**Kick-off: tracked firefighting water cannon robot**

Industrial fire brigades want a heavy jet on burning tanks and warehouses with nobody holding the nozzle. We will build them a radio-controlled tracked robot that carries a motor-aimed water cannon. Pumps and water stay with the fire engine.

**Water.** Two 65 mm hoses with claw couplings on G2 1/2 threads, 8 bar at the couplings. Deliver 40 L/s, with a reach of at least 50 m in still air. The operator changes between jet and fog by radio.

**Staying put.** On dry concrete (friction 0.5) the robot must neither slide nor tip under a jet reaction of 1,600 N. This holds at every angle that you allow. Sweep at least 40 degrees to each side and raise the jet to at least 75 degrees. Losing power must not let the jet drop or the robot roll.

**Driving.** At least 0.8 m/s. Drag 20 m of both charged hoses over level concrete, climb a 20 degree ramp without hoses, and pass over 60 mm rubble between the tracks. One charge covers half an hour of hard driving and an hour of spraying. Stations have 48 V chargers that give 10 A.

**Size.** It goes through an 850 mm doorway and into a locker 1,400 mm long and 950 mm high, couplings on. At most 260 kg.

**Surroundings.** Radiant heat, spray, soot and frost. IP65. It cools itself with its own water and can be drained after use. A bystander must be able to stop its movements. The cannon comes off as one unit for service.

**Business.** 60 a year, a middle-priced product. We are a small fabrication and machine shop. Our largest lathe swings 350 mm, and our gear hobber can't plunge-cut.

---

**What the jet does to the robot**

The brief's 1,600 N is 40 kg/s leaving at 40 m/s, the speed that 8 bar gives without losses. With losses I expect 40 kg/s x 33 m/s = 1,320 N, but I design for 1,600 N. I allow 200 kg at first, but the pieces add up to an estimated 226 kg, or 2,217 N.

A level jet would push 1,600 N against 0.5 x 2,217 = 1,110 N of grip. Holding it by weight alone takes 326 kg, which is over the limit. So the jet has to press the robot down. At 29 degrees up it pushes back with 1,400 N and down with 776 N, and grip is 0.5 x (2,217 + 776) = 1,500 N. The controller stops at 30 degrees, and a steel dog in a notched ring stops the tilt at 29 whatever motor or hand does.

**Where the nozzle sits**

The usual place for a tilt joint is on top of the pan joint, here about 712 mm up. About the last road wheel the jet would then tip with 1,400 x 0.712 - 776 x 0.438 = 657 N m. The weight gives about 830 N m, with its centre an estimated 0.375 m ahead of that wheel. I bring the pipe up, over and down again, so that the tilt axis lies 125 mm ahead of the pan axis and 569 mm up, level with the pan swivel. The jet then tips with only 360 N m.

The pipe also leads the jet back into the middle plane, so its line crosses both axes. A shorter pipe with the nozzle 100 mm to one side would put 1,400 x 0.1 = 140 N m on the pan gear. The price is more bends.

**Getting 40 L/s through the bends**

One 62 mm bore runs through both swivels. At 40 L/s the water moves at 13.2 m/s. A 50 mm bore would give smaller swivels, but (62/50)^4 = 2.4 times the loss. I estimate 2.55 bar lost from couplings to nozzle, which leaves 5.45 bar.

The nozzle is a fixed baffle in a barrel's mouth. Its ring gap of 8.7 mm has 1,314 mm2, so 0.92 x 1,314 mm2 x 33 m/s = 39.9 L/s. A sleeve slides 25 mm over the barrel: forward it gathers a jet, back it frees a 120 degree fog. A bought 400 N screw actuator moves it.

The riser turns on a 62 mm radius with a 72 mm pipe. That is tighter than ordinary tube bending allows, so the bends are sand-cast in A356, which 60 sets a year can bear. Their centrelines lie flat, so that each mould parts on one plane. Riser and loop are separate castings: joined, they would swing over 500 mm on a 350 mm lathe. The riser with its swivel spigot swings 247 mm, and the loop is welded on afterwards.

**Aiming and holding**

Pan and tilt share one swivel design: a hollow spigot in two stainless 70 x 90 x 10 bearings, 46 mm apart. The worst moment comes with the jet steep: 1,594 N x 125 mm = 199 N m, or 4.3 kN on each bearing. Pressure and flow add up to 3.6 kN of thrust. The bearings are rated for about 11 kN static, but catalogues advise only a quarter of that as thrust on such thin ones, 2.75 kN. If one gives way, the cap still holds the spigot, but the swivel can jam or leak under the jet. Before release both swivels need bearings whose maker allows 3.6 kN of thrust together with the moment, and they have to be tested under pressure; housing and spigot may have to grow.

Each axis has a 57-tooth bronze wheel and a single-start worm. A spur drive with a brake would waste less power, but needs the brake powered open and a separate hand release. The worm's lead angle of 4.1 degrees locks itself above a friction of about 0.07. At 39% efficiency pan gives 2.2 x 57 x 0.39 = 49 N m and tilt 2.6 x 57 x 0.39 = 58 N m. A jet 10 mm off line asks for 16 N m; seals and the nozzle's weight come on top. The wheels are bought, since our hobber can't plunge. A spur pair sets the motor beside the worm and leaves the worm's end free for a handwheel or crank.

**Tracks that pull and give**

Each 150 mm rubber track runs on seven pairs of 104 mm road wheels. Rigid axles would be cheaper, but a stone under one wheel would then carry half the robot, 1.1 kN. Here each pair hangs on a trailing arm with its own spring and rises almost 30 mm, where it carries about 700 N. The last pair has a stiffer spring, since the track's pull lifts it too, and carries about 1,050 N there. Arms are 12 mm S355, laser-cut, between 5 mm side plates.

| Case | Needed | Available |
|---|---|---|
| Hoses, 20 m of both | 730 N (3.7 kg/m each, friction 0.5) | 1,110 N of grip |
| Ramp, 20 degrees | 758 N | 1,040 N of grip |
| Motors at rated torque | 35 N m a side on the ramp, with 220 N of rolling losses | 70 N m a side |
| Brakes on the ramp | 758 N | 2,800 N |

The sprocket moves 450 mm of track a turn, so 120 rpm gives 0.9 m/s. The motors are bought with 25:1 right-angle gearboxes, spring brakes and encoders. Their output shafts run in separate bearing housings, which keep the track's pull off the gearboxes. The front idler slides 30 mm to tension the track.

**Hull, power and wiring**

The hull is a folded 3 mm S235 belly with welded sides, closed by a 4 mm deck on a foam gasket. Laser, press brake and welding need no tooling at this volume. Road wheels, pins and axles are turned.

The 48 V, 40 Ah battery sits low in the nose, where its 18 kg counts against rearing. Hard driving takes 50 A x 0.5 h = 25 Ah, and the 24 V services 5.5 A x 1.5 h = 8 Ah. Charging goes through a flap at the rear.

One screened cable runs from the deck to a stainless box behind the cannon, and slack loops go on to motors, valve and nozzle. Electronic fuses on both supplies that leave the hull keep controller and radio alive if a cable burns. The stop button cuts the cannon's supply and the driver's enable input, and opens each brake's lead.

**Building and servicing it**

Weld and paint the hull, then fit the electronics plate, drives and sprockets. Build each side frame on its inner plate, bolt it on, add the tracks. Fit motor driver and battery, and close the deck. Build the cannon's pipes and swivels on the bench, where a driver reaches the flange screws, and pressure-test them. Then fix them with two clamp screws and a pipe strap, and fit the nozzle.

Changing the battery is slow: the cannon, its plinth, two eye bolts and 20 deck screws come off first. I accept that because charging needs none of it.

**Check against the brief**

- 40 L/s at 8 bar: 39.9 L/s by estimate, with no margin; to be tested. If it falls short, the baffle's ring gap has to grow.
- Reach of 50 m: to be tested.
- Couplings: met, two 65 mm claws on G2 1/2.
- Jet and fog by radio: drawn, 5 seconds a change; the sleeve's force under pressure must still be worked out against the actuator's 400 N.
- No sliding: to be tested. The sum gives 1,400 N against 1,500 N, but only at the estimated 226 kg: at 200 kg grip falls to 1,370 N and it would slide. Weigh the first robot, and ballast it if needed.
- No tipping: met by sum, 360 against 830 N m, and sideways with the jet panned 45 degrees 270 against 640.
- Sweep and elevation: met, 45 degrees each way and up to 85.
- Power loss: brakes and worms hold by sum; worms under vibration to be tested, and if they creep, their motors need brakes.
- Speed: met, 0.9 m/s.
- Hoses and ramp: met by sum; to be tested on wet ground.
- Rubble: met, 70 mm under the hull with the springs fully compressed.
- Charge: met by sum with a warm battery, 33 of 40 Ah; in frost it gives less, to be tested; under 33 Ah it needs a heater or a bigger pack. The charger's 10 A is within the 15 A fuse.
- Size: met, 730 mm wide, 849 high and about 1,255 long with couplings and idlers forward.
- Mass: 226 kg estimated; to be weighed.
- IP65, spray and soot: to be tested.
- Cooling: six 2 mm jets spray about 0.5 L/s over the robot; to be tested.
- Draining: met for the pipes, not for the spray head. Its stalk stands on a closed valve and keeps its water, so it needs a weep hole at its foot. A valve empties feed pipe and riser by itself, and the loop has a plug to open by hand. About 4 mm stays in the junction, with room to freeze. Cast on the loop's parting plane, the plug's hole would lie more than 20 mm above the bore's lowest line in the middle of the bend, and still about 5 mm next to the tilt swivel, and leave a pool there and in the swivel. So the plug has a boss welded on next to the tilt swivel, 14 degrees ahead of that line. There it clears the flange screw behind it by 3 mm and leaves only about 1 mm of water.
- Bystander's stop: met for movement. It does not shut the water, which is done at the pump.
- Cannon off as one unit: met; the rear lamp, wired to the cannon's box, comes along.
- Price: not costed; parts and hours have to be added up before release.

The thrust that the swivels must bear is still a miss: the model has the 70 x 90 x 10 bearings in both, and the ones needed before release have yet to be found.

Two weaknesses remain. The jet can't be aimed below 30 degrees, so low fires close by get only the falling end of the stream; the brigades have yet to be asked whether that will do. The suspension has no dampers, and the hull will pitch when the jet starts. How far is still to be worked out, and the arms may need dampers.

design.py (build123d, millimetres) builds the pieces and their assembly, and ends with product, the parts list, where each made piece names the folder of its shop programs. Its other words: bodies: what moves as one, the first standing still; joins: how the copies of a body hold; joints: a tree, each at 0 in the pose drawn; stops: copies that meet at the end of a range; couples: gears, screws, belts and cables; rolls: how it runs on the floor; springs: their two ends; order: each copy with the way it comes from, and how far; show: about six seconds of the product at work; along: threaded on before the wire is fixed; bends: pressed aside as the other moves; carries: the load of its use; yearly: how many are made in a year; spec: the ratings, loads, sizes and flows of such a product; drives: what moves each axis; tools: tool points with their payload; harnesses: wires and cables with their ends, holds and runs, cut to length. Part 1 of 5:

FILE: design.py
"""Tracked firefighting robot with an electric water monitor. +x is aft, -y its left side."""

import math
from collections import namedtuple

from build123d import *


# ---- Hull and deck
HULL_HALF, HULL_T, HULL_BEND = 205, 3, 5
NOSE_X, TAIL_X, KEEL_Z, RIM_Z = -478, 553, 100, 366
HULL_LINE = [(NOSE_X, RIM_Z), (NOSE_X, 200), (-410, KEEL_Z), (505, KEEL_Z), (TAIL_X, 150), (TAIL_X, 315), (517, RIM_Z)]
INSIDE_HALF, FLOOR_Z = HULL_HALF - HULL_T, KEEL_Z + HULL_T
RIM_T, RIM_END, OPENING_HALF = 8, 514.3, 152
BEAM_XS, BEAM_W, BEAM_H, BEAM_T = (-85, 80), 50, 30, 4
PAD_T, BOSS_H, RIB_T, RIB_W = 8, 16, 6, 25
GASKET_T, GASKET_GAP, FOAM_T, FOAM_GAP = 3, 2, 5, 3.3  # closed-cell EPDM, free and squeezed
DECK_T, DECK_LAP = 4, 2
DECK_Z = RIM_Z + GASKET_GAP + DECK_T
DECK_SCREWS = [(x, y) for x in range(-410, 343, 188) for y in (-168, 168)] + [(x, y) for x in (-93, 93) for y in (-127, 127)] + [(x, s * y) for x, y in ((-452, 65), (498, 60), (498, 168)) for s in (-1, 1)]
EYES = [(468, -122), (468, 122)]  # for a recovery line and the hose straps; the robot is lifted by slings under its hull
HATCH_Z, HATCH_W, HATCH_H, HATCH_T, HATCH_COVER_T = 205, 124, 90, 10, 2
HATCH_SCREWS = [(x, y) for x in (-51, 51) for y in (-34, 34)]
HINGE_X, HINGE_L, HINGE_LEAF, HINGE_T, KNUCKLE_D, HATCH_OPEN = -46.5, 50, 15, 1.5, 5, 177
FLAP_TOP = HATCH_T + HATCH_COVER_T
HINGE_Z = FLAP_TOP + HINGE_T
FRAME_LEAF_SCREWS, FLAP_LEAF_SCREWS = ([(HINGE_X + x, s * y) for s in (-1, 1)] for x, y in ((-10, 18), (10, 9)))
MAGNET, MAGNETS_AT, FINGER_R = (10, 4.5), [(50, -18), (50, 18)], 10  # two magnets keep the flap shut, and a finger lifts it at a notch between them
STOP_BUTTON_Y, ISOLATOR_AT = -155, (-60, 282)  # y on the tail's slope, where a hand strikes it from above; y and z on the rear wall
SLOPE_AT, SLOPE_WAY = (Vector(HULL_LINE[-2]) + Vector(HULL_LINE[-1])) / 2, (Vector(HULL_LINE[-1]) - Vector(HULL_LINE[-2])).normalized().rotate(Axis.Z, -90)

# ---- Running gear; widths are measured from the middle of a track
TRACK_Y, TRACK_W, BELT_T, CORD, TREAD_H, TRACK_PITCHES = 290, 150, 10, 5.6, 10, 50  # the steel cords lie 5.6 under the inner face, on a loop of 2500
LUG_W, LUG_H, BELT_SQUEEZE = 70, 14, 0.3
WHEEL_D, WHEEL_Z, WHEEL_XS = 104, 72, range(-290, 431, 120)
IDLER_D, IDLER_AT = 140, (-480, 214)
ROLLER_D, ROLLERS_AT = 66, [(-386, 89), (-180, 252), (60, 252), (373, 252)]
SPROCKET_D, SPROCKET_AT, SPROCKET_TEETH, SPROCKET_T, HUB_HALF = 132, (474, 218), 9, 10, 15
WHEEL_IN, WHEEL_SEAT, WHEEL_OUT, AXLE_END = 40, 57, 60, 73
FRAME_GAP, PLATE_T, TUBE_HALF, TUBE_R = 29, 5, 35, 22
PLATE_TOP, NOSE_TOP, EAR_R, LUG_CLEAR = 241, 248, 13, 6  # the plates stand under the lugs' flanks
ARM_REACH, ARM_DROP, ARM_T, ARM_RANGE, PIVOT_TUBE_R = 132, 95, 12, (-2, 12), 14
ARM_L, ARM_SLOPE = math.hypot(ARM_REACH, ARM_DROP), -math.degrees(math.atan2(ARM_DROP, ARM_REACH))
PIVOTS = [(x - ARM_REACH, WHEEL_Z + ARM_DROP) for x in WHEEL_XS]
CRANK_EYE, ANCHOR, STOP_D, STOP_R, STOP_ANGLE = (12, 54), (97, 54), 12, 32, -31  # from the pivot
RIB_XS = [x + 66 for x, _ in PIVOTS[:-1:2]]
FRAME_BOLTS = [*((x, 186) for x in RIB_XS), (395, 180)]  # three stand on the hull's ribs, the last on its drive pad
STANDOFF_L = TRACK_Y - FRAME_GAP - PLATE_T - HULL_HALF
CARRIER_FORE, CARRIER_AFT, TONGUE_FORE, TONGUE_HALF, TENSION_RANGE = 24, 26, 6, 21, (-15, 15)  # 27 of the track's length either way; slots and screw are greased
AXLE_WAIST_R, AXLE_WAIST_HALF = 9, 7  # of the rollers' axles
CARRIER_HALF, TONGUE_BORE, WHEEL_BOSS_R = FRAME_GAP - 0.2, 36, 10.5
JACK_DROP, JACK_OFF, JACK_LUG_X, JACK_LUG_T, JACK_L, JACK_THREAD = 24, 18, -387, 10, 100, 20
ARM_SPRING, REAR_SPRING, SPRING_PIN = (6.5, 36), (7.5, 40), (8, 24)  # wire and outside diameter; diameter and length
SPRING_PIN_FIT = 0.02  # the arm is reamed under size for its ISO 2338 m6 pin, which only this press fit holds
PIN_FOOT, STOP_FOOT, PRESS_FIT = 12, 9, 0.04  # reamed holes of both side plates

# ---- Waterway
PAN_X, PIPE_Z, PIPE_D, PIPE_WALL = -8, 443, 90, 6
PIPE_FROM, PIPE_TO, STRAP_X, SUMP_X, SUMP_H = 185, 360, 335, 245, 7
FORK_X, FORK_ANGLE, BRANCH_L = 324, 14, 190
BEAD_X, BEAD_R, BEAD_SUNK = 86, 4, 2.5  # the raised seam round the junction
PLINTH_X, PLINTH_L, PLINTH_W, PLINTH_T, PLINTH_SINK = -10, 180, 204, 20, 9
PLINTH_SCREWS = [(x, y) for x in (-85, 68) for y in (-86, 86)]
FOOT_X, FOOT_T, CLAMP_Y = -30, 25, 60
SWIVEL_Z, FLANGE_T, FLANGE_PILOT = 536, 10, 69.8
NECK_L, NECK_PILOT = 18, (76, 4)  # the base flange's weld neck, and the elbow's counterbore for it
LOOP_D, LOOP_R, LOOP_TOP_R, LOOP_Z, LOOP_DROP, LOOP_LEAN, LOOP_SEAM = 72, 62, 72, 712, 190, 49, 118
LOOP_BORE = 62  # one bore from the base flange through both swivels to the nozzle's collar
TILT_U, TILT_Z = -LOOP_DROP * math.cos(math.radians(LOOP_LEAN)), LOOP_Z - LOOP_DROP * math.sin(math.radians(LOOP_LEAN))
TILT_V, TILT_WORM_ANGLE = 135, 105
LOOP_OUT = TILT_V + FLANGE_T + LOOP_R
DRAIN_BEND, DRAIN_LEAN = 13, 27  # degrees round the loop's lower bend from its flange, and out of its plane: by the bore's lowest line, but clear of the flange's screws
LUG_VS, GRIP_LUG_T, GRIP_RISE, GAUGE_V, SPRINKLER_V, SPRINKLER_ANGLE, VALVE_TOP = (54, 140), 12, 70, 95, 74, 35, 94
PAN_POSE, PAN_RANGE, TILT_POSE, TILT_RANGE = -36, (-45, 45), 33, (30, 85)
G14, G14_PITCH, G212, G212_PITCH = 13.16, 1.337, 75.18, 2.309  # ISO 228 pipe threads G1/4 and G2 1/2

# ---- Swivel, the same for pan and tilt: z runs from its fixed face, the worm lies along y
SWIVEL_D, SWIVEL_L, SWIVEL_PCD, CAP_T, SPIGOT_END = 115, 74, 102, 6, 90
SWIVEL_BEARING_ZS, WORM_Z = (16, 62), 42
LINER_BORE, LINER_D, LINER_L, LINER_COLLAR = 70.15, 75, 12, (78, 2)  # the water seal's stainless running face
WEEP_ANGLE, WEEP_Z, NIPPLE_ANGLE, NIPPLE_Z, WAIST_R = 153, 14, 170, 33, 51
WORM_X, WORM_D, WORM_MODULE, WORM_HALF, WHEEL_TEETH, WHEEL_FACE, BACKLASH = 53.25, 20.8, 1.5, 14, 57, 14, 0.15
DOG_ANGLE, DOG_Z, DOG_R, DOG_D, OVERRUN = 225, 55.5, 37.5, 7, 1  # end stops: a dog in the notch of a keyed ring, a degree beyond the controller's range
WHEEL_HUB_R, STOP_RING_R, STOP_RING_Z = 41, 42, WORM_Z + WHEEL_FACE / 2
PAN_NOTCH, TILT_NOTCH = ((DOG_ANGLE + s * (pose - (low + high) / 2), (high - low) / 2 + OVERRUN) for s, pose, (low, high) in ((1, PAN_POSE, PAN_RANGE), (-1, TILT_POSE, TILT_RANGE)))  # middle, swing either way
LEAD_ANGLE = math.degrees(math.asin(WORM_MODULE / WORM_D))
WORM_LEAD = round(math.pi * WORM_MODULE / math.cos(math.radians(LEAD_ANGLE)), 3)
WORM_BOSS_HALF, CASE_T, CASE_FLOOR, LID_T, END_CAP_T = 53, 22, 9, 4, 6
SPUR_MODULE, SPUR_TEETH, SPUR_FACE = 1, 40, 12
MOTOR_OFF = SPUR_MODULE * SPUR_TEETH
BOSS_SCREWS = [(x, y) for x in (-11.5, 11.5) for y in (-14, 14)]
MOTOR_SCREWS = [(MOTOR_OFF + x, y) for x, y in BOSS_SCREWS]
LID_SCREWS = [(x, y) for x in (-21.5, MOTOR_OFF + 21.5) for y in (-21.5, 21.5)]
LOOP_CLOCK = LOOP_LEAN - TILT_WORM_ANGLE
FLANGE_ANGLES, CAP_ANGLES = (72, 72 - LOOP_CLOCK), (72, 135)  # screws either side of each pipe's bend, where a straight driver passes it
STEADY_T, STEADY_RISE = 8, LOOP_DROP * math.cos(math.radians(TILT_WORM_ANGLE - LOOP_LEAN)) - WORM_X - LOOP_D / 2
STEADY_Z = LOOP_DROP * math.sin(math.radians(TILT_WORM_ANGLE - LOOP_LEAN))  # along the tilt worm, where it passes under the riser

# ---- Nozzle: z runs along the jet from the tilt axis, y is up
COLLAR_D, COLLAR_Z, MOUNT_Z, MOUNT_T, COVER_END, COVER_T = 80, 60, 112, 18, 186.5, 1.5
COVER_HALF, COVER_TOP, COVER_BOTTOM, COVER_R = 48, 60, -84, 36
SLEEVE_Z, FORK_Z, FORK_T, RING_Z, TIP_Z, STROKE, ROD_Y = 165, 169, 5, 233, 265, 25, -70
SPIDER_Z, SPIDER_T, SPIDER_VANE, SPIDER_BORE, BAFFLE_Z = 70, 10, 5, 56, 235  # SPIDER_BORE: of collar and barrel on either side of it
THROAT_R, BAFFLE_R, BAFFLE_LIFT, MUZZLE_R = 25, 23.5, 2.3, 32  # the lift of the baffle's cone sets the flow
COVER_SCREWS = [(-30, 42), (30, 42), (-39, -68), (39, -68)]
ACTUATOR_SCREWS = [(-15, ROD_Y), (15, ROD_Y)]
BARREL_LOCK_Z, SPRAY_TOP = 92.5, 30

# ---- Deck fittings
LAMPS_AT, LAMP_RISE, CAMERA_AT, CAMERA_RISE, YOKE_HALF, YOKE_T = [(-460, -130), (-460, 130)], 14, (-450, 0), 34, 18, 2
YOKE_SCREWS = [(0, -8), (0, 8)]
SENSORS_AT, SENSOR_LEAN, SENSOR_RISE = [(-160, -116), (-160, 116)], 15, 24
SENSOR_SCREWS = [(28, -9), (28, 9)]
ANTENNAS_AT, SOCKET_AT, CLIPS_AT = [(428, -134), (428, 134)], (-365, -52), [(150, -100), (390, -110), (160, 8), (390, 15)]  # the last clip keeps the trunk off the cradle's arch
DECK_GLANDS = [(-395, -95), (-395, 95), (-335, 10), (-124, -78), (-124, 78)]
VENT_AT = (290, -14)  # the hull breathes through a membrane in the lee of the feed pipe
BOX_AT, BOX_L, BOX_FROM, BOX_TO, BOX_H, BOX_T, HOOD_LAP = (172, 0, 512), 114, -55, 140, 73, 1.5, 2
TUB_FROM, TUB_TO, TUB_H = BOX_FROM + BOX_T + 0.5, BOX_TO - BOX_T - 0.5, BOX_H - BOX_T - FOAM_GAP
SADDLE_X, SADDLE_SCREWS = 169, [(0, -22), (0, 22)]
BOX_SCREWS = [(SADDLE_X + x - BOX_AT[0], y) for x, y in SADDLE_SCREWS]
BOX_GLAND_YS, BOX_GLAND_Z, BOX_LAMP_GLAND, BOX_SOCKET = (-24, 10, 44, 76, 98), 15, (0, 52), (-25, 115)
ANTENNA_HS, BOX_ANTENNA = (238, 182, 50), (42, -40)
BOX_PILLARS = [(0, -43), (14, 128)]
MONITOR_BOARD, MONITOR_BOARD_AT = (70, 130), (15, 28)

# ---- Inside the hull
BATTERY, BATTERY_X, BATTERY_STRAP_X, BATTERY_BOSS_Y, TRAY_T = (260, 220, 180), -255, -275, 138, 2
SHELF_X, SHELF, SHELF_T = 30, (270, 280), 5
SHELF_TIE = (148, -106)  # holds the main lead clear of the plate's edge
SHELF_SCREWS = [(x, y) for x in (-40, 140) for y in (-128, 128)]
SHELF_Z = FLOOR_Z + BOSS_H + SHELF_T
SHELF_UNITS = {"Fuse holder": (-35, -95, 48), "Contactor": (85, -80, 36), "Converter fuse": (90, -26, 48), "Converter": (-45, -20, 44), "Radio": (-45, 75, 48), "Charge fuse": (15, 126, 36)}  # x, y, half the screws' distance
MAIN_BOARD, MAIN_BOARD_AT, BOARD_T, BOARD_RISE = (100, 110), (95, 55), 1.6, 10
DRIVER, DRIVER_X, DRIVER_PAD_T = (190, 130, 50), 305, 6
DRIVER_SCREWS = [(x, y) for x in (-88, 88) for y in (-45, 45)]
BATTERY_Z = FLOOR_Z + TRAY_T
FLOOR_TIES, BEAM_TIES = [(235, -90), (400, -82), (370, 135), (160, 155), (-40, 155)], [(BEAM_XS[0], -30), *((BEAM_XS[1], y) for y in (5, -60, 120, -115)), (BEAM_XS[0], 150)]
MOTOR_TIES, BRAKE_TIE, DECK_TIES = [(300, -140), (300, 140), (345, -164)], (256, -116), [(-240, -20), (-240, 45), (-240, 105)]

# ---- Terminals on top of the bought units: M6 studs at (x, y), sockets as (plug, x, y)
FUSE_STUDS = [(-25, 0), (25, 0)]
STUDS = {"Battery": [(110, -90), (110, -30)], "Fuse holder": FUSE_STUDS, "Converter fuse": FUSE_STUDS, "Charge fuse": [(-18, 0), (18, 0)], "Contactor": [(0, -16), (0, 16)], "Motor driver": [(-62, -16), (-62, 10)]}
UNIT_SOCKETS = {
    "Battery": [("XT60 2", 110, 70)], "Converter": [("Mini-Fit 2x1", 15, -15), ("JST VH 2", 15, 20)], "Radio": [("JST XH 5", 25, -25), ("SMA", -20, -10), ("SMA", -20, 25)],
    "Motor driver": [*((plug, x, s * 45) for s in (-1, 1) for plug, x in (("Micro-Fit 2x1", -60), ("Micro-Fit 2x4", -25), ("MR60 3", 30))), ("JST XH 4", -20, 10)],
}
UNIT_SIZES = {"Battery": BATTERY, "Motor driver": DRIVER, "Fuse holder": (80, 36, 24), "Converter fuse": (80, 36, 24), "Charge fuse": (60, 22, 22), "Contactor": (56, 60, 58), "Converter": (74, 74, 32), "Radio": (82, 76, 26)}
PLUG_SIZES = {"XT60 2": (15.1, 7.6), "MR60 3": (19, 8), "Mini-Fit 2x1": (9.6, 5.4), "Micro-Fit 2x1": (6.9, 6.9), "Micro-Fit 2x4": (12.9, 6.9), "JST VH 2": (7.9, 8.5), "JST XH 4": (12.3, 5.7), "JST XH 5": (14.8, 5.7)}
SHROUD_H = 6

# ---- Connectors on the boards: purpose, x, y, nets from pin 1 on
MAIN_PLUGS = {
    "J1": ("converter", -33, -46, ["+24V", "GND"]), "J2": ("monitor", 28, -34, ["MONITOR", "GND", "CANH", "CANL"]), "J3": ("stop button", -9, -34, ["+24V", "SAFE"]),
    "J4": ("contactor", 44, -16, ["COIL_FEED", "COIL"]), "J5": ("driver", 44, 5, ["DRIVE_CANH", "DRIVE_CANL", "GND", "COIL_FEED"]), "J6": ("radio", -44, -12, ["RADIO", "GND", "TX", "RX", "VIDEO"]),
    "J7": ("left lamp", -44, 24, ["AUX", "LAMP1"]), "J8": ("right lamp", 0, 49, ["AUX", "LAMP2"]), "J9": ("camera", -44, 38, ["AUX", "GND", "VIDEO"]),
    "J10": ("left heat sensor", -44, 8, ["AUX", "GND", "HEAT1"]), "J11": ("right heat sensor", -20, 49, ["AUX", "GND", "HEAT2"]),
}
GLAND_LINES = [y - MONITOR_BOARD_AT[1] for y in BOX_GLAND_YS]
AXIS_NETS = ["{}1", "{}2", "ENCODER", "GND", "{}_CLOCK_P", "{}_CLOCK_N", "{}_DATA_P", "{}_DATA_N", "GND"]  # motor, encoder's supply, two RS-422 pairs, screen
MONITOR_PLUGS = {
    "J1": ("supply", 0, 57, ["+24V", "GND", "CANH", "CANL"]), "J2": ("nozzle", -25.5, GLAND_LINES[0], ["RAM1", "RAM2"]),
    "J3": ("pan", -25.5, GLAND_LINES[1], [net.format("PAN") for net in AXIS_NETS]), "J4": ("tilt", -25.5, GLAND_LINES[2], [net.format("TILT") for net in AXIS_NETS]),
    "J5": ("valve", -25.5, GLAND_LINES[3], ["AUX", "VALVE"]), "J6": ("rear lamp", 1, -28, ["AUX", "LAMP"]), "J8": ("gauge", 18, 58, ["AUX", "PRESSURE"]),
}

# ---- Standard sizes
PITCH = {3: 0.5, 4: 0.7, 5: 0.8, 6: 1, 8: 1.25, 10: 1.5, 12: 1.75}
CAP_HEAD = {3: (5.5, 2.5), 4: (7, 3), 5: (8.5, 4), 6: (10, 5), 8: (13, 6), 10: (16, 8)}  # ISO 4762: head, key
BUTTON_HEAD = {3: (5.7, 2), 4: (7.6, 2.5), 5: (9.5, 3), 6: (10.5, 4), 8: (14, 5)}  # ISO 7380: head, key
BUTTON_FLANGE = {6: 13.6, 8: 17.8}
B6202, B3202, B6206, B61814, B7000 = (15, 35, 11), (15, 35, 15.9), (30, 62, 16), (70, 90, 10), (10, 26, 8)  # bore, outside, width
SEAT_FIT, SLIDE_FIT = 0.02, 0.02  # N7 seats for pressed outer rings, H7 for those that slide in with their shaft
DRIVE_CLIP, ROLLER_CLIP, ROLLER_GROOVE = (54, 65, 2), (30.2, 37, 1.5), (1.6, 3)  # DIN 472, 62 and 35: bore, groove's diameter, thickness; the groove's width and edge margin
UP, DOWN, AFT, FORE, RIGHT, LEFT = (0, 0, 1), (0, 0, -1), (1, 0, 0), (-1, 0, 0), (0, 1, 0), (0, -1, 0)
EDGE_BREAK = 0.3  # chamfer on the cut edges that a hand meets; small pieces are tumbled
SIDES = (-1, 1)
ON_BASE = (Align.CENTER, Align.CENTER, Align.MIN)


# ======== Modelling helpers

Holes = namedtuple("Holes", "d depth spots way pitch reamed run_out countersink", defaults=(DOWN, 0, False, 0, 0))


def tapped(d, depth, spots, way=DOWN, pitch=None):
    return Holes(d, depth, spots, way, pitch or PITCH[d])


def tapped_through(d, depth, spots, way=DOWN, pitch=None):
    return Holes(d, depth, spots, way, pitch or PITCH[d], run_out=2.5 * (pitch or PITCH[d]))


def reamed(d, depth, spots, way=DOWN):
    return Holes(d, depth, spots, way, reamed=True)


def tap_drill(holes):
    """Diameter and depth of the drill ahead of a tap."""
    return round(holes.d - holes.pitch + 0.001, 1), holes.depth + holes.run_out + 2 * holes.pitch


def level(points, z):
    return [(x, y, z) for x, y in points]


def rounded(points, r):
    return [(x, y, r) for x, y in points]


def polar(r, angle):
    return r * math.cos(math.radians(angle)), r * math.sin(math.radians(angle))


def circle_of(pcd, count, start=0):
    return [polar(pcd / 2, start + 360 * k / count) for k in range(count)]


def around(centres, offsets):
    return [(x + u, y + v) for x, y in centres for u, v in offsets]


def drill(*sets):
    """Cuts these holes in the part that is being built."""
    tools = []
    for holes in sets:
        core, deep = tap_drill(holes) if holes.pitch else holes[:2]
        step = [(r, holes.depth + holes.run_out) for r in (holes.d / 2, core / 2) if holes.pitch]
        mouth = [(holes.countersink / 2, 0), (holes.d / 2, (holes.countersink - holes.d) / 2)] if holes.countersink else [(holes.d / 2, 0)]
        line = [(0, 0), *mouth, *step, (core / 2, deep), (0, deep + 0.3 * core)]
        tool = Solid.revolve(Face(Wire.make_polygon([(r, 0, z) for r, z in line])), 360, Axis.Z)
        tools += [Plane(spot, z_dir=holes.way).location * tool for spot in holes.spots]
    add(tools, mode=Mode.SUBTRACT)


def outline(points):
    """A face through (x, y) or (x, y, corner radius)."""
    if sum(a[0] * b[1] - b[0] * a[1] for a, b in zip(points, [*points[1:], points[0]])) < 0:
        points = points[::-1]
    face = Face(Wire.make_polygon([p[:2] for p in points]))
    for x, y, r in (p for p in points if len(p) == 3):
        face = face.fillet_2d(r, [face.vertices().sort_by_distance((x, y, 0))[0]])
    return face


def half_section(points):
    """The (radius, z) section of a turned piece."""
    return Plane.XZ * outline(points)


def both_ends(points):
    return points + [(r, -z) for r, z in reversed(points)]


def ring_section(bore, d, z0, z1, lead=0.5):
    """A sleeve with its outer edges chamfered."""
    return half_section([(bore / 2, z0), (d / 2 - lead, z0), (d / 2, z0 + lead), (d / 2, z1 - lead), (d / 2 - lead, z1), (bore / 2, z1)])


def bent_strip(line, t, r):
    """The section of a bent sheet that lies to the left of a line, with inside radius r."""
    points = [Vector(p) for p in line]
    ways = [(b - a).normalized() for a, b in zip(points, points[1:])]
    near, far = [], []
    for p, a, b in zip(points, [ways[0], *ways], [*ways, ways[-1]]):
        q, turn = p + Vector(-(a + b).Y, (a + b).X) * (t / (1 + a.dot(b))), a.cross(b).Z
        radii = ([], []) if abs(turn) < 1e-9 else ([r + t], [r]) if turn > 0 else ([r], [r + t])
        near.append((p.X, p.Y, *radii[0]))
        far.append((q.X, q.Y, *radii[1]))
    return outline(near + far[::-1])


def pipe(d, line, *radii):
    """A round body along a line in the XY plane whose corners are bends of these radii."""
    with BuildPart() as body:
        with BuildLine() as path:
            points = [Vector(p) for p in line]
            here = points[0]
            for before, corner, after, r in zip(points, points[1:], points[2:], radii):
                way = (corner - before).normalized()
                start, end = corner - way * r, corner + (after - corner).normalized() * r
                if (start - here).length > 0.01:
                    Line(here, start)
                TangentArc(start, end, tangent=way)
                here = end
            if (points[-1] - here).length > 0.01:
                Line(here, points[-1])
        with BuildSketch(Plane(points[0], x_dir=UP, z_dir=points[1] - points[0])):
            Circle(d / 2)
        sweep(path=path.wire())
    return body.part


def gear_outline(module, teeth, backlash):
    """Straight 20 degree involute teeth, the first on +x."""
    pitch_r, pressure = module * teeth / 2, math.radians(20)

    def half_tooth(r):
        roll = math.acos(min(pitch_r * math.cos(pressure) / r, 1))
        return math.degrees(math.pi / 2 / teeth - backlash / 2 / pitch_r + math.tan(pressure) - pressure - math.tan(roll) + roll)

    edges, radii = [], [pitch_r + module * rise for rise in (-1.25, -0.2, 1)]
    for k in range(teeth):
        rise, fall, onward = ([polar(r, 360 * n / teeth + s * half_tooth(r)) for r in radii] for n, s in ((k, -1), (k, 1), (k + 1, -1)))
        edges += [Edge.make_three_point_arc(*rise), Edge.make_line(rise[2], fall[2]), Edge.make_three_point_arc(*fall[::-1]), Edge.make_line(fall[0], onward[0])]
    return Face(Wire(edges))


def block(x0, x1, y0, y1, z0, z1, mode=Mode.ADD):
    add(Solid.make_box(x1 - x0, y1 - y0, z1 - z0, Plane((x0, y0, z0))), mode=mode)


def rod(d, start, way, length, mode=Mode.ADD):
    add(Solid.make_cylinder(d / 2, length, Plane(start, z_dir=way)), mode=mode)


Keyseat = namedtuple("Keyseat", "width height length floor z")  # on the +x side of a shaft along z
DRIVE_KEYS = [Keyseat(8, 7, 40, 8.5, z) for z in (-55, 84)]  # DIN 6885
SPIGOT_KEY = Keyseat(6, 4, 28, 33, 47)  # DIN 6885-3, the low form, sunk half its height in the hollow spigot
WORM_KEY = Keyseat(3, 3, 10, 3.2, WORM_BOSS_HALF + CASE_FLOOR + 6.5)  # DIN 6885


def key_face(key):
    return Plane((key.floor, 0, key.z), x_dir=UP, z_dir=AFT) * SlotOverall(key.length, key.width, mode=Mode.PRIVATE).face()


def keyway_top(key):
    return key.floor + key.height + 0.3


def cut_keyway(key, z0, z1):
    block(0, keyway_top(key), -key.width / 2, key.width / 2, z0, z1, Mode.SUBTRACT)


KEY_FACES = {key: key_face(key) for key in (*DRIVE_KEYS, SPIGOT_KEY, WORM_KEY)}

# ======== Drilled, reamed and tapped holes, by piece

DRIVE_SCREWS, SPROCKET_SCREWS = circle_of(100, 4, 45), circle_of(60, 6)
STOP_PIN = polar(STOP_R, STOP_ANGLE)
FRAME_PINS, PIVOT_PINS = around(PIVOTS, [STOP_PIN]), around(PIVOTS, [(0, 0), ANCHOR])
FLANGE_SCREWS, CAP_SCREWS = ([polar(SWIVEL_PCD / 2, bend + s * angle) for angle in angles for s in SIDES] for bend, angles in ((0, FLANGE_ANGLES), (45, CAP_ANGLES)))
FLANGE_TAPS = [polar(SWIVEL_PCD / 2, a) for a in sorted({clock + s * angle for clock in (0, LOOP_CLOCK) for angle in FLANGE_ANGLES for s in SIDES})]
CLAMPS_AT = [(FOOT_X, s * CLAMP_Y) for s in SIDES]
STRAP_SCREWS = [(STRAP_X, s * 66) for s in SIDES]
CLIP_SCREWS = [(x, y + math.copysign(14, y)) for x, y in CLIPS_AT]
DRAIN_OUT = Vector(*polar(1, DRAIN_BEND - 90))
DRAIN_AT = Vector(LOOP_OUT - LOOP_R, LOOP_R - LOOP_DROP, 0) + DRAIN_OUT * LOOP_R  # on the bore's centreline
DRAIN_WAY = DRAIN_OUT * math.cos(math.radians(DRAIN_LEAN)) + Vector(0, 0, math.sin(math.radians(DRAIN_LEAN)))
SPRINKLER_WAY = Vector(0, *polar(1, SPRINKLER_ANGLE)[::-1])


def board_holes(size):
    return [(a * (size[0] / 2 - 5), b * (size[1] / 2 - 5)) for a in SIDES for b in SIDES]


UNIT_SCREWS = [(x + s * half, y) for x, y, half in SHELF_UNITS.values() for s in SIDES]
MAIN_POSTS, MONITOR_POSTS = around([MAIN_BOARD_AT], board_holes(MAIN_BOARD)), around([MONITOR_BOARD_AT], board_holes(MONITOR_BOARD))
HOLES = {
    "Rim": [tapped_through(6, RIM_T, level(DECK_SCREWS, RIM_T)), tapped_through(8, RIM_T, level(PLINTH_SCREWS + EYES, RIM_T))],
    "Deck": [tapped_through(4, DECK_T, level(around([*LAMPS_AT, CAMERA_AT], YOKE_SCREWS) + around(SENSORS_AT, SENSOR_SCREWS) + CLIP_SCREWS, DECK_T)), tapped_through(12, DECK_T, level([*DECK_GLANDS, VENT_AT], DECK_T), pitch=1.5)],
    "Hatch frame": [Holes(4.5, HATCH_T + 1, level(HATCH_SCREWS, HATCH_T), countersink=9.4), tapped_through(3, HATCH_T, level(FRAME_LEAF_SCREWS, HATCH_T)), Holes(MAGNET[0] + 0.2, HATCH_T + 1, level(MAGNETS_AT, HATCH_T))],
    "Hatch cover": [tapped_through(3, HATCH_COVER_T, level(FLAP_LEAF_SCREWS, HATCH_COVER_T))],
    "Floor boss": [tapped_through(6, BOSS_H, [(0, 0, BOSS_H)])],
    "Deck boss": [tapped(6, 11, [(0, 0, 0)])],
    "Driver pad": [tapped_through(5, DRIVER_PAD_T, level(DRIVER_SCREWS, DRIVER_PAD_T))],
    "Standoff": [tapped(10, 28, [(0, 0, STANDOFF_L)])],
    "Equipment plate": [tapped_through(4, SHELF_T, level(UNIT_SCREWS, SHELF_T)), tapped_through(3, SHELF_T, level(MAIN_POSTS, SHELF_T))],
    **dict.fromkeys(("Inner plate", "Outer plate"), [reamed(d, 8, level(spots, PLATE_T)) for d, spots in ((B3202[0], ROLLERS_AT), (PIN_FOOT, PIVOT_PINS), (STOP_FOOT, FRAME_PINS))]),
    "Arm": [reamed(SPRING_PIN[0] - SPRING_PIN_FIT, ARM_T + 3, [(*CRANK_EYE, ARM_T / 2)])],
    "Pivot pin": [tapped(8, 18, [(0, 0, FRAME_GAP + PLATE_T - 0.5)])],
    "Frame pin": [tapped(6, 18, [(0, 0, FRAME_GAP + PLATE_T - 0.5)])],
    "Idler carrier": [Holes(9, CARRIER_FORE + CARRIER_AFT - JACK_THREAD, [(-CARRIER_FORE, -JACK_DROP, s * JACK_OFF) for s in SIDES], AFT),
                      tapped_through(8, JACK_THREAD, [(CARRIER_AFT, -JACK_DROP, s * JACK_OFF) for s in SIDES], FORE)],
    "Drive housing": [Holes(9, 11, level(DRIVE_SCREWS, 0), UP)],
    "Drive shaft": [tapped(10, 22, [(0, 0, 112)])],
    "Sprocket hub": [tapped_through(6, 2 * HUB_HALF, level(SPROCKET_SCREWS, HUB_HALF))],
    "Plinth": [Holes(9, 21, level(PLINTH_SCREWS, PLINTH_T)), tapped_through(10, PLINTH_T, level(CLAMPS_AT, PLINTH_T))],
    "Foot": [Holes(11, 26, level(CLAMPS_AT + around([(PAN_X, 0)], FLANGE_SCREWS[2:]), FOOT_T))],  # two let a driver through to the flange's screws
    "Feed pipe": [Holes(20, 9, [(0, -PIPE_D / 2, SUMP_X - PIPE_FROM)], RIGHT)],
    "Drain boss": [tapped_through(G14, SUMP_H + PIPE_WALL, [(0, 0, SUMP_H)], pitch=G14_PITCH)],
    "Box saddle": [tapped(6, 13, [(y, BOX_AT[2] - PIPE_Z, x) for x, y in SADDLE_SCREWS], LEFT)],
    **dict.fromkeys(("Base flange", "Swivel flange"), [Holes(6.6, 11, level(FLANGE_SCREWS, 0))]),
    "Swivel housing": [tapped(6, 12, level(CAP_SCREWS, SWIVEL_L)), tapped(6, 11.5, level(FLANGE_TAPS, 0), UP),
                       *(tapped(4, 10, [(WORM_X + x, s * WORM_BOSS_HALF, WORM_Z + z) for x, z in BOSS_SCREWS], (0, -s, 0)) for s in SIDES),
                       tapped_through(10, (SWIVEL_D - B61814[1]) / 2, [(*polar(SWIVEL_D / 2, DOG_ANGLE), DOG_Z)], (*polar(-1, DOG_ANGLE), 0)),
                       tapped_through(6, WAIST_R - B61814[1] / 2, [(*polar(WAIST_R, NIPPLE_ANGLE), NIPPLE_Z)], (*polar(-1, NIPPLE_ANGLE), 0)),
                       Holes(3.5, 19, [(*polar(SWIVEL_D / 2, WEEP_ANGLE), WEEP_Z)], (*polar(-1, WEEP_ANGLE), 0))],  # what passes the water seal weeps out ahead of the bearings
    "Swivel cap": [Holes(6.6, 7, level(CAP_SCREWS, CAP_T))],
    "Gear case": [Holes(4.5, 10, level(BOSS_SCREWS + MOTOR_SCREWS, CASE_FLOOR)), tapped(4, 10, level(LID_SCREWS, CASE_T))],
    "Gear lid": [reamed(16, 7, [(0, 0, LID_T)])],
    "Worm cap": [Holes(4.5, 7, level(BOSS_SCREWS, 0), UP)],
    "Override shaft": [tapped_through(5, 5, [(10, 0, 10)], FORE)],
    "Riser": [tapped_through(G14, 12, [(GAUGE_V, 42, 0)], LEFT, G14_PITCH), Holes(20, 14, [tuple(Vector(SPRINKLER_V, 0, 0) + SPRINKLER_WAY * (LOOP_D / 2 + 1))], tuple(-SPRINKLER_WAY))],
    "Loop": [Holes(20, 14, [tuple(DRAIN_AT + DRAIN_WAY * (LOOP_D / 2 + 1))], tuple(-DRAIN_WAY))],
    "Steady": [Holes(20.5, STEADY_T + 1, [(0, 0, STEADY_T)])],
    "Grip lug": [tapped_through(12, GRIP_LUG_T, [(0, GRIP_RISE, GRIP_LUG_T)])],
    "Sprinkler boss": [tapped(G14, 12, [(0, 0, 50)], pitch=G14_PITCH)],
    "Spray head": [tapped(G14, 12, [(0, 0, 0)], UP, G14_PITCH), tapped(4, 7.5, [(0, 0, SPRAY_TOP)]), Holes(2, 7, level(circle_of(10, 6), 21))],
    "Outlet collar": [tapped_through(4, 8.3, [(COLLAR_D / 2, 0, BARREL_LOCK_Z)], FORE)],
    "Actuator mount": [tapped(4, 12, level(COVER_SCREWS, MOUNT_T)), Holes(5.5, 19, level(ACTUATOR_SCREWS, MOUNT_T)), Holes(18, 19, [(0, ROD_Y, MOUNT_T)]), tapped_through(6, 14, [(COVER_HALF, 0, MOUNT_T / 2)], FORE)],
    "Spider": [tapped_through(10, SPIDER_T, [(0, 0, SPIDER_T)])],
    "Baffle": [tapped(10, 14, [(0, 0, BAFFLE_Z)], UP)],
    "Spray ring": [Holes(6, 11, level(circle_of(100, 2), RING_Z + 10))],
}


# ======== Hull

def make_belly():
    with BuildPart() as belly:
        extrude(bent_strip(HULL_LINE, HULL_T, HULL_BEND), INSIDE_HALF, both=True)
        for d, y, z in ((22.4, *ISOLATOR_AT), (20.4, 0, HATCH_Z), *((5.4, y, HATCH_Z + z) for y, z in HATCH_SCREWS)):  # isolator, charging socket, the hatch's clinch nuts
            rod(d, (TAIL_X, z, -y), FORE, HULL_T, Mode.SUBTRACT)
        rod(22.4, SLOPE_AT + Vector(0, 0, -STOP_BUTTON_Y), -SLOPE_WAY, HULL_T, Mode.SUBTRACT)
    return belly.part


def cut_drive_holes():
    with Locations(SPROCKET_AT):
        Circle(36.2, mode=Mode.SUBTRACT)
        with Locations(*DRIVE_SCREWS):
            Circle(4.5, mode=Mode.SUBTRACT)


def make_hull_side():
    with BuildPart() as side:
        with BuildSketch():
            add(outline([HULL_LINE[0], *rounded(HULL_LINE[1:-1], HULL_BEND + HULL_T), HULL_LINE[-1]]))
            cut_drive_holes()
        extrude(amount=HULL_T)
    return side.part


def make_drive_pad():
    with BuildPart() as pad:
        with BuildSketch():
            with Locations((SPROCKET_AT[0] - 19, SPROCKET_AT[1] + 20)):
                RectangleRounded(164, 200, 15)
            cut_drive_holes()
            with Locations(FRAME_BOLTS[-1]):  # plug weld behind the last standoff
                Circle(10, mode=Mode.SUBTRACT)
        extrude(amount=PAD_T)
    return pad.part


def make_hull_rib():  # it leads a standoff's moment into floor and rim
    top = RIM_Z - RIM_T - FLOOR_Z
    with BuildPart() as rib:
        extrude(outline([(6, 0), (RIB_W + 15, 0), (RIB_W + 15, 6), (RIB_W, 40), (RIB_W, top), (6, top), (0, top - 6), (0, 6)]), RIB_T / 2, both=True)
    return rib.part


def rim_outline():
    edges = [x + s * BEAM_W / 2 for x in BEAM_XS for s in SIDES]
    with BuildSketch() as rim:
        add(outline([(NOSE_X + HULL_T, -INSIDE_HALF), (RIM_END, -INSIDE_HALF), (RIM_END, INSIDE_HALF), (NOSE_X + HULL_T, INSIDE_HALF)]))
        for half in ([(-430, OPENING_HALF), (edges[0], OPENING_HALF)], [(edges[1], OPENING_HALF), (edges[2], OPENING_HALF)], [(edges[3], OPENING_HALF), (450, OPENING_HALF), (450, 95), (482, 95)]):
            add(outline(rounded(half + [(x, -y) for x, y in reversed(half)], 8)), mode=Mode.SUBTRACT)
    return rim.sketch


def make_rim():
    with BuildPart() as rim:
        extrude(rim_outline(), RIM_T)
        drill(*HOLES["Rim"])
    return rim.part


def make_deck_gasket():  # a steel spacer in each hole takes the screw's force
    with BuildPart() as gasket:
        extrude(rim_outline(), GASKET_T)
        drill(Holes(16.4, GASKET_T, level(DECK_SCREWS + PLINTH_SCREWS + EYES, GASKET_T)))
    return gasket.part


def make_deck():
    with BuildPart() as deck:
        with BuildSketch():
            with Locations(((NOSE_X + HULL_LINE[-1][0]) / 2, 0)):
                RectangleRounded(HULL_LINE[-1][0] - NOSE_X + 2 * DECK_LAP, 2 * (HULL_HALF + DECK_LAP), 4)
            for d, spots in ((6.6, DECK_SCREWS + STRAP_SCREWS), (9, PLINTH_SCREWS + EYES), (12.4, ANTENNAS_AT), (20.4, [SOCKET_AT])):
                with Locations(*spots):
                    Circle(d / 2, mode=Mode.SUBTRACT)
        extrude(amount=DECK_T)
        drill(*HOLES["Deck"])
    return deck.part


def make_crossmember():
    with BuildPart() as beam:
        extrude(bent_strip([(-BEAM_W / 2, 0), (-BEAM_W / 2, -BEAM_H), (BEAM_W / 2, -BEAM_H), (BEAM_W / 2, 0)], BEAM_T, HULL_BEND), INSIDE_HALF, both=True)
    return beam.part


def make_floor_boss():
    with BuildPart() as boss:
        revolve(ring_section(0, 24, 0, BOSS_H))
        drill(*HOLES["Floor boss"])
    return boss.part


def make_deck_boss():
    with BuildPart() as boss:
        revolve(ring_section(0, 19, -18, 0))
        drill(*HOLES["Deck boss"])
    return boss.part


def make_driver_pad():  # it leads the driver's heat into the belly
    with BuildPart() as pad:
        with BuildSketch():
            RectangleRounded(DRIVER[0] + 6, 110, 6)
        extrude(amount=DRIVER_PAD_T)
        drill(*HOLES["Driver pad"])
    return pad.part


def make_standoff():
    with BuildPart() as standoff:
        revolve(ring_section(0, 34, 0, STANDOFF_L))
        drill(*HOLES["Standoff"])
    return standoff.part


def make_hatch_frame():
    with BuildPart() as frame:
        with BuildSketch():
            RectangleRounded(HATCH_W, HATCH_H, 4)
            RectangleRounded(80, 56, 10, mode=Mode.SUBTRACT)
            with Locations((HATCH_W / 2, 0)):
                Circle(FINGER_R, mode=Mode.SUBTRACT)
        extrude(amount=HATCH_T)
        drill(*HOLES["Hatch frame"])
    return frame.part


def make_hatch_cover():  # the flap over the charging socket
    near, far, half = HINGE_X + KNUCKLE_D / 2 + 0.5, HATCH_W / 2 - 4.5, HATCH_H / 2 - 4.5
    with BuildPart() as cover:
        extrude(outline(rounded([(near, -half), (far, -half), (far, half), (near, half)], 3)), HATCH_COVER_T)
        drill(*HOLES["Hatch cover"])
    return cover.part


def make_battery_tray():
    end = BATTERY[0] / 2 + TRAY_T + 0.5
    with BuildPart() as tray:
        extrude(bent_strip([(-end, 30), (-end, 0), (end, 0), (end, 30)], TRAY_T, TRAY_T), BATTERY[1] / 2 - 5, both=True)
    return tray.part


def make_battery_strap():
    side, top, end = BATTERY[1] / 2 + 0.5, TRAY_T + BATTERY[2] + FOAM_GAP, BATTERY_BOSS_Y + 11
    with BuildPart() as strap:
        extrude(bent_strip([(-end, BOSS_H), (-side, BOSS_H), (-side, top), (side, top), (side, BOSS_H), (end, BOSS_H)], TRAY_T, TRAY_T), 20, both=True)
        drill(Holes(6.6, TRAY_T, [(s * BATTERY_BOSS_Y, BOSS_H, 0) for s in SIDES], RIGHT))
    return strap.part


def make_strap_pad():
    with BuildPart() as pad:
        Box(28, 80, FOAM_T, align=ON_BASE)
    return pad.part


def make_equipment_plate():
    with BuildPart() as plate:
        with BuildSketch():
            with Locations((SHELF_X, 0)):
                RectangleRounded(*SHELF, 8)
            with Locations(*SHELF_SCREWS):
                Circle(3.3, mode=Mode.SUBTRACT)
        extrude(amount=SHELF_T)
        drill(*HOLES["Equipment plate"])
    return plate.part


# ======== Running gear

def side_plate_outline(spanner_way=False):
    """Between the rollers' ears its top lies 29 under the lugs; the slack run sags 16 at the motor's rated pull and 25 at its peak."""
    ear_x, ear_z = ROLLERS_AT[0]
    fore, aft = (IDLER_AT[0] + end for end in TENSION_RANGE)
    bumps = around(PIVOTS, [polar(ARM_L, ARM_SLOPE + ARM_RANGE[1])])  # at full bump each arm's bearing tube strikes a lobe of both plates
    lobes = [p for x, z in bumps for p in ((x - 88, 160, 12), (x - 58, 160, 12), (x - 28, z + TUBE_R, 15), (x + 13, z + TUBE_R, 8))]
    ears = [p for x, z in ROLLERS_AT[:0:-1] for p in ((x + 25, PLATE_TOP, 6), (x + 8, z + EAR_R, EAR_R), (x - 8, z + EAR_R, EAR_R), (x - 25, PLATE_TOP, 6))]
    with BuildSketch() as plate:
        with Locations((aft, IDLER_AT[1])):  # the nose clears the lugs with the idler run right back
            Circle(IDLER_D / 2 - LUG_H - LUG_CLEAR)
        with Locations((aft, NOSE_TOP)):
            Rectangle(IDLER_D, IDLER_D, align=(Align.CENTER, Align.MIN), mode=Mode.SUBTRACT)
        add(outline([(aft, NOSE_TOP), (aft, 175), (ear_x - 8, ear_z - EAR_R, EAR_R), (ear_x + 17, ear_z - EAR_R, 16), (ear_x + 17, 160, 8), *lobes[1:], (lobes[-1][0], 147, 8), (428, 161, 30), (406, 195, 30), (406, 230, 15),
                     *ears[1:], (-410, PLATE_TOP, 20), (-425, NOSE_TOP, 20)]))
        with Locations(((fore + aft + CARRIER_AFT - TONGUE_FORE) / 2, IDLER_AT[1])):
            Rectangle(TONGUE_FORE + CARRIER_AFT + aft - fore, 2 * TONGUE_HALF + 0.4, mode=Mode.SUBTRACT)
        with Locations((fore, IDLER_AT[1])):
            Circle(WHEEL_BOSS_R + 1.5, mode=Mode.SUBTRACT)
        for x in range(-135, 226, 120):  # mud windows
            add(outline([(x - 31, 201, 3), (x + 5, 201, 6), (x + 31, 231, 3), (x - 5, 231, 6)]), mode=Mode.SUBTRACT)
        low, high = (IDLER_AT[1] - JACK_DROP + s * 21 for s in SIDES)
        foot = [(-381, 203)]
        if spanner_way:
            add(outline(rounded([(JACK_LUG_X - 12, low), (JACK_LUG_X, low), (JACK_LUG_X, high), (JACK_LUG_X - 12, high)], 3)), mode=Mode.SUBTRACT)
            foot = around([(JACK_LUG_X + JACK_LUG_T, 0)], [(0, high), (0, low), (9, low), (9, 203)])
        add(outline(rounded([(-357, 203), (-343, 231), (-367, 231), *foot], 3)), mode=Mode.SUBTRACT)
        with Locations(*FRAME_BOLTS):
            Circle(5.5, mode=Mode.SUBTRACT)
    return plate.sketch


def make_inner_plate():
    with BuildPart() as plate:
        extrude(side_plate_outline(), PLATE_T)
        drill(*HOLES["Inner plate"])
    return plate.part


def make_outer_plate():
    with BuildPart() as plate:
        extrude(side_plate_outline(spanner_way=True), PLATE_T)  # two windows open on the jack screw and its lock nut
        drill(*HOLES["Outer plate"])
    return plate.part


def make_frame_spacer():
    with BuildPart() as spacer:
        revolve(ring_section(11, 21, -FRAME_GAP, FRAME_GAP))
    return spacer.part


def pin_section(d, foot):
    """A pin that is pressed into the inner plate and pilots the outer one."""
    low, high, tight, easy = -FRAME_GAP - PLATE_T, FRAME_GAP + PLATE_T - 0.5, (foot + PRESS_FIT) / 2, foot / 2 - 0.08
    return half_section([(0, low), (tight - 0.5, low), (tight, low + 0.5), (tight, -FRAME_GAP), (d / 2, -FRAME_GAP), (d / 2, FRAME_GAP - 0.3), (d / 2 - 0.3, FRAME_GAP), (easy, FRAME_GAP), (easy, high - 1.5), (easy - 0.8, high), (0, high)])


def make_pivot_pin():  # for an arm, and for its spring's eye
    with BuildPart() as pin:
        revolve(pin_section(14.96, PIN_FOOT))
        drill(*HOLES["Pivot pin"])
    return pin.part


def make_frame_pin():  # it ends an arm's droop
    with BuildPart() as pin:
        revolve(pin_section(STOP_D, STOP_FOOT))
        drill(*HOLES["Frame pin"])
    return pin.part

def make_arm():  # it bears 1750 N sideways at the wheel's rim, twice what a skid turn on one wheel asks
    def along(s, off, *radius):
        return (*tuple(Vector(s, off).rotate(Axis.Z, ARM_SLOPE))[:2], *radius)

    eye_x, eye_y = CRANK_EYE
    with BuildPart() as arm:
        with BuildSketch():  # its underside is relieved for the bearing tube of the arm ahead
            add(outline([along(ARM_L - 10, -17), along(ARM_L - 10, 17), along(ARM_L - 40, 12, 40), along(62, 22, 30), along(34, 36, 14), (20, 12, 8), (eye_x + 10, eye_y + 10, 8), (eye_x - 9, eye_y + 10, 8),
                         (-7, 21, 4), (-21, 11, 18), (-21, -14, 20), along(31, -25.5, 14), along(54, -10, 24), along(ARM_L - 40, -10, 40)]))
            Circle(PIVOT_TUBE_R + 0.1, mode=Mode.SUBTRACT)
            with Locations((ARM_REACH, -ARM_DROP)):
                Circle(TUBE_R + 0.1, mode=Mode.SUBTRACT)
            with BuildLine(mode=Mode.PRIVATE) as swing:  # its pin ends the droop only
                CenterArc((0, 0), STOP_R, STOP_ANGLE - ARM_RANGE[1] - 1.5, ARM_RANGE[1] - ARM_RANGE[0] + 1)
            SlotArc(swing.wire(), STOP_D + 0.6, mode=Mode.SUBTRACT)
        extrude(amount=ARM_T / 2, both=True)
        drill(*HOLES["Arm"])
    return arm.part


def make_pivot_tube():
    end = FRAME_GAP - 1.2
    with BuildPart() as tube:
        revolve(half_section(both_ends([(8.5, end - 0.5), (9, end), (PIVOT_TUBE_R - 0.5, end), (PIVOT_TUBE_R, end - 0.5)])))
    return tube.part


def make_bearing_tube():
    seat, floor = (B6202[1] - SEAT_FIT) / 2, TUBE_HALF - B6202[2]
    with BuildPart() as tube:
        revolve(half_section(both_ends([(15, floor), (seat, floor), (seat, TUBE_HALF - 0.5), (seat + 0.5, TUBE_HALF), (TUBE_R - 0.5, TUBE_HALF), (TUBE_R, TUBE_HALF - 0.5)])))
    return tube.part


def axle_end(r):
    """From the end of a wheel's seat, over the relief and the M10 thread, to the axis."""
    return [(r, WHEEL_SEAT - 1.5), (r - 0.5, WHEEL_SEAT - 1), (3.9, WHEEL_SEAT - 1), (3.9, WHEEL_SEAT + 2), (5, WHEEL_SEAT + 2), (5, AXLE_END - 1.2), (3.8, AXLE_END), (0, AXLE_END)]


def live_axle(housing_half):
    shoulder = housing_half - B6202[2]
    with BuildPart() as axle:
        revolve(half_section(both_ends([(10, shoulder), (7.505, shoulder), *axle_end(7.505)])))
    return axle.part


def make_wheel_axle():
    return live_axle(TUBE_HALF)


def make_idler_axle():
    return live_axle(CARRIER_HALF)


def make_roller_axle():  # it stands still; its nuts clamp plates, collars and inner rings to its shoulders; its waist clears the springs
    with BuildPart() as axle:
        revolve(half_section(both_ends([(AXLE_WAIST_R, AXLE_WAIST_HALF), (10, AXLE_WAIST_HALF), (10, FRAME_GAP), (7.49, FRAME_GAP), *axle_end(7.49)])))
    return axle.part


def make_roller_collar():
    with BuildPart() as collar:
        revolve(ring_section(15.2, 21, FRAME_GAP + PLATE_T, WHEEL_SEAT - B3202[2], 0.3))
    return collar.part


def wheel_rim(d, web=WHEEL_SEAT):
    r = d / 2
    return [(r - 2, WHEEL_IN), (r, WHEEL_IN + 2), (r, WHEEL_OUT - 1.5), (r - 1.5, WHEEL_OUT), (r - 6, WHEEL_OUT), (r - 9, web)]


def wheel_section(d, boss_end, bore=15.03):
    return half_section([(bore / 2 + 0.4, boss_end), (WHEEL_BOSS_R, boss_end), (WHEEL_BOSS_R, WHEEL_IN), *wheel_rim(d), (bore / 2, WHEEL_SEAT), (bore / 2, boss_end + 0.4)])


HOLES["Road wheel"] = [Holes(18, 19, level(circle_of(62, 6), WHEEL_SEAT))]
HOLES["Idler"] = [Holes(22, 19, level(circle_of(86, 6), WHEEL_SEAT))]


def make_road_wheel():
    with BuildPart() as wheel:
        revolve(wheel_section(WHEEL_D, TUBE_HALF))
        drill(*HOLES["Road wheel"])
    return wheel.part


def make_idler():
    with BuildPart() as wheel:
        revolve(wheel_section(IDLER_D, CARRIER_HALF))
        drill(*HOLES["Idler"])
    return wheel.part


def make_roller():  # its bearing goes in from the plate's side, and lies between a shoulder and a circlip
    seat, groove, (width, margin) = (B3202[1] - SEAT_FIT) / 2, ROLLER_CLIP[1] / 2, ROLLER_GROOVE
    clip = WHEEL_SEAT - B3202[2]
    mouth = clip - width - margin
    with BuildPart() as wheel:
        revolve(half_section([(seat, clip), (groove, clip), (groove, clip - width), (seat, clip - width), (seat, mouth + 0.5), (seat + 0.5, mouth), (21, mouth), (21, WHEEL_IN), *wheel_rim(ROLLER_D, WHEEL_OUT - 1),
                              (15, WHEEL_OUT - 1), (15, WHEEL_SEAT), (seat, WHEEL_SEAT)]))
    return wheel.part


def make_idler_carrier():  # its bearings lie between the plates, so that only the tongues and the idlers' bosses pass the slots
    seat, floor = (B6202[1] - SEAT_FIT) / 2, CARRIER_HALF - B6202[2]
    with BuildPart() as carrier:
        block(-CARRIER_FORE, CARRIER_AFT, -JACK_DROP - 8, 26, -CARRIER_HALF, CARRIER_HALF)
        block(-TONGUE_FORE, CARRIER_AFT, -TONGUE_HALF, TONGUE_HALF, -TUBE_HALF, TUBE_HALF)
        revolve(half_section(both_ends([(15, floor), (seat, floor), (seat, CARRIER_HALF), (TONGUE_BORE / 2, CARRIER_HALF), (TONGUE_BORE / 2, TUBE_HALF), (0, TUBE_HALF)])), mode=Mode.SUBTRACT)
        drill(*HOLES["Idler carrier"])
    return carrier.part


def make_jack_screw():  # its collar bears on the lug at z = 0
    with BuildPart() as screw:
        revolve(half_section([*around([(0, -JACK_LUG_T)], [(0, -9), (3, -9), (4, -8), (4, 0), (3.1, 0), (3.1, 2.5), (4, 2.5)]), (4, 0), (7.3, 0), (7.3, 8), (3.1, 8), (3.1, 10.5), (4, 10.5), (4, JACK_L - 1), (3, JACK_L), (0, JACK_L)]))
        with PolarLocations(8.5, 6, 30):  # hexagon, 13 across
            Box(4, 16, 8, align=ON_BASE, mode=Mode.SUBTRACT)
    return screw.part


def make_jack_lug():  # it stands on the outer plate, between the spanner's windows
    rise = FRAME_GAP - JACK_OFF
    half = [(30, 0), (30, 8, 2), (14, 8, 3), (10, rise + 8, 2)]
    with BuildPart() as lug:
        with BuildSketch():
            add(outline(half + [(-x, *rest) for x, *rest in reversed(half)]))
            with Locations((0, rise + 10)):
                SlotCenterToCenter(20, 8.4, rotation=90, mode=Mode.SUBTRACT)
        extrude(amount=JACK_LUG_T / 2, both=True)
    return lug.part


def plugged_spring(wire, d):
    """An extension spring without hooks, from the crank's eye along +x: a fork and an eye are screwed into its end coils."""
    span, cheek = ANCHOR[0] - CRANK_EYE[0], ARM_T / 2 + 0.4
    first, last = 13.5, span - 8.5
    with BuildPart() as spring:
        rod(d, (first, 0, 0), AFT, last - first)
        fillet(spring.edges().filter_by(GeomType.CIRCLE), wire / 2)
        for s in SIDES:
            with BuildSketch(Plane.XZ.offset(s * (cheek + 2.5))):
                with Locations((first / 2, 0)):
                    SlotCenterToCenter(first, 16)
                Circle(SPRING_PIN[0] / 2 + 0.05, mode=Mode.SUBTRACT)
            extrude(amount=2.5, both=True)
        with BuildSketch(Plane.XZ):
            with Locations((span - 5, 0)):
                SlotCenterToCenter(10, 21)
            with Locations((span, 0)):
                Circle(7.55, mode=Mode.SUBTRACT)
        extrude(amount=7, both=True)
    return spring.part


def make_arm_spring():  # 410 N as drawn and 1900 N at full bump, where its wire bears 520 MPa
    return plugged_spring(*ARM_SPRING)


def make_rear_spring():  # the track's pull lifts the last arm too: 550 N as drawn, and 2600 N at the motor's peak, short of the 2850 N at full bump
    return plugged_spring(*REAR_SPRING)


def track_course(off):
    """The closed line that lies off outside the wheels, from the top of the sprocket forward."""
    wheels = [(SPROCKET_AT, SPROCKET_D), (IDLER_AT, IDLER_D), (ROLLERS_AT[0], ROLLER_D), ((WHEEL_XS[0], WHEEL_Z), WHEEL_D), ((WHEEL_XS[-1], WHEEL_Z), WHEEL_D)]
    wheels = [(Vector(at), d / 2 + off) for at, d in wheels]
    pairs = list(zip(wheels, wheels[1:] + wheels[:1]))
    outs = [(b - a).normalized().rotate(Axis.Z, -math.degrees(math.acos((ra - rb) / (b - a).length))) for (a, ra), (b, rb) in pairs]
    edges = []
    for ((a, ra), (b, rb)), out, onward in zip(pairs, outs, outs[1:] + outs[:1]):
        edges += [Edge.make_line(a + out * ra, b + out * rb), Edge.make_three_point_arc(b + out * rb, b + (out + onward).normalized() * rb, b + onward * rb)]
    return Wire(edges)
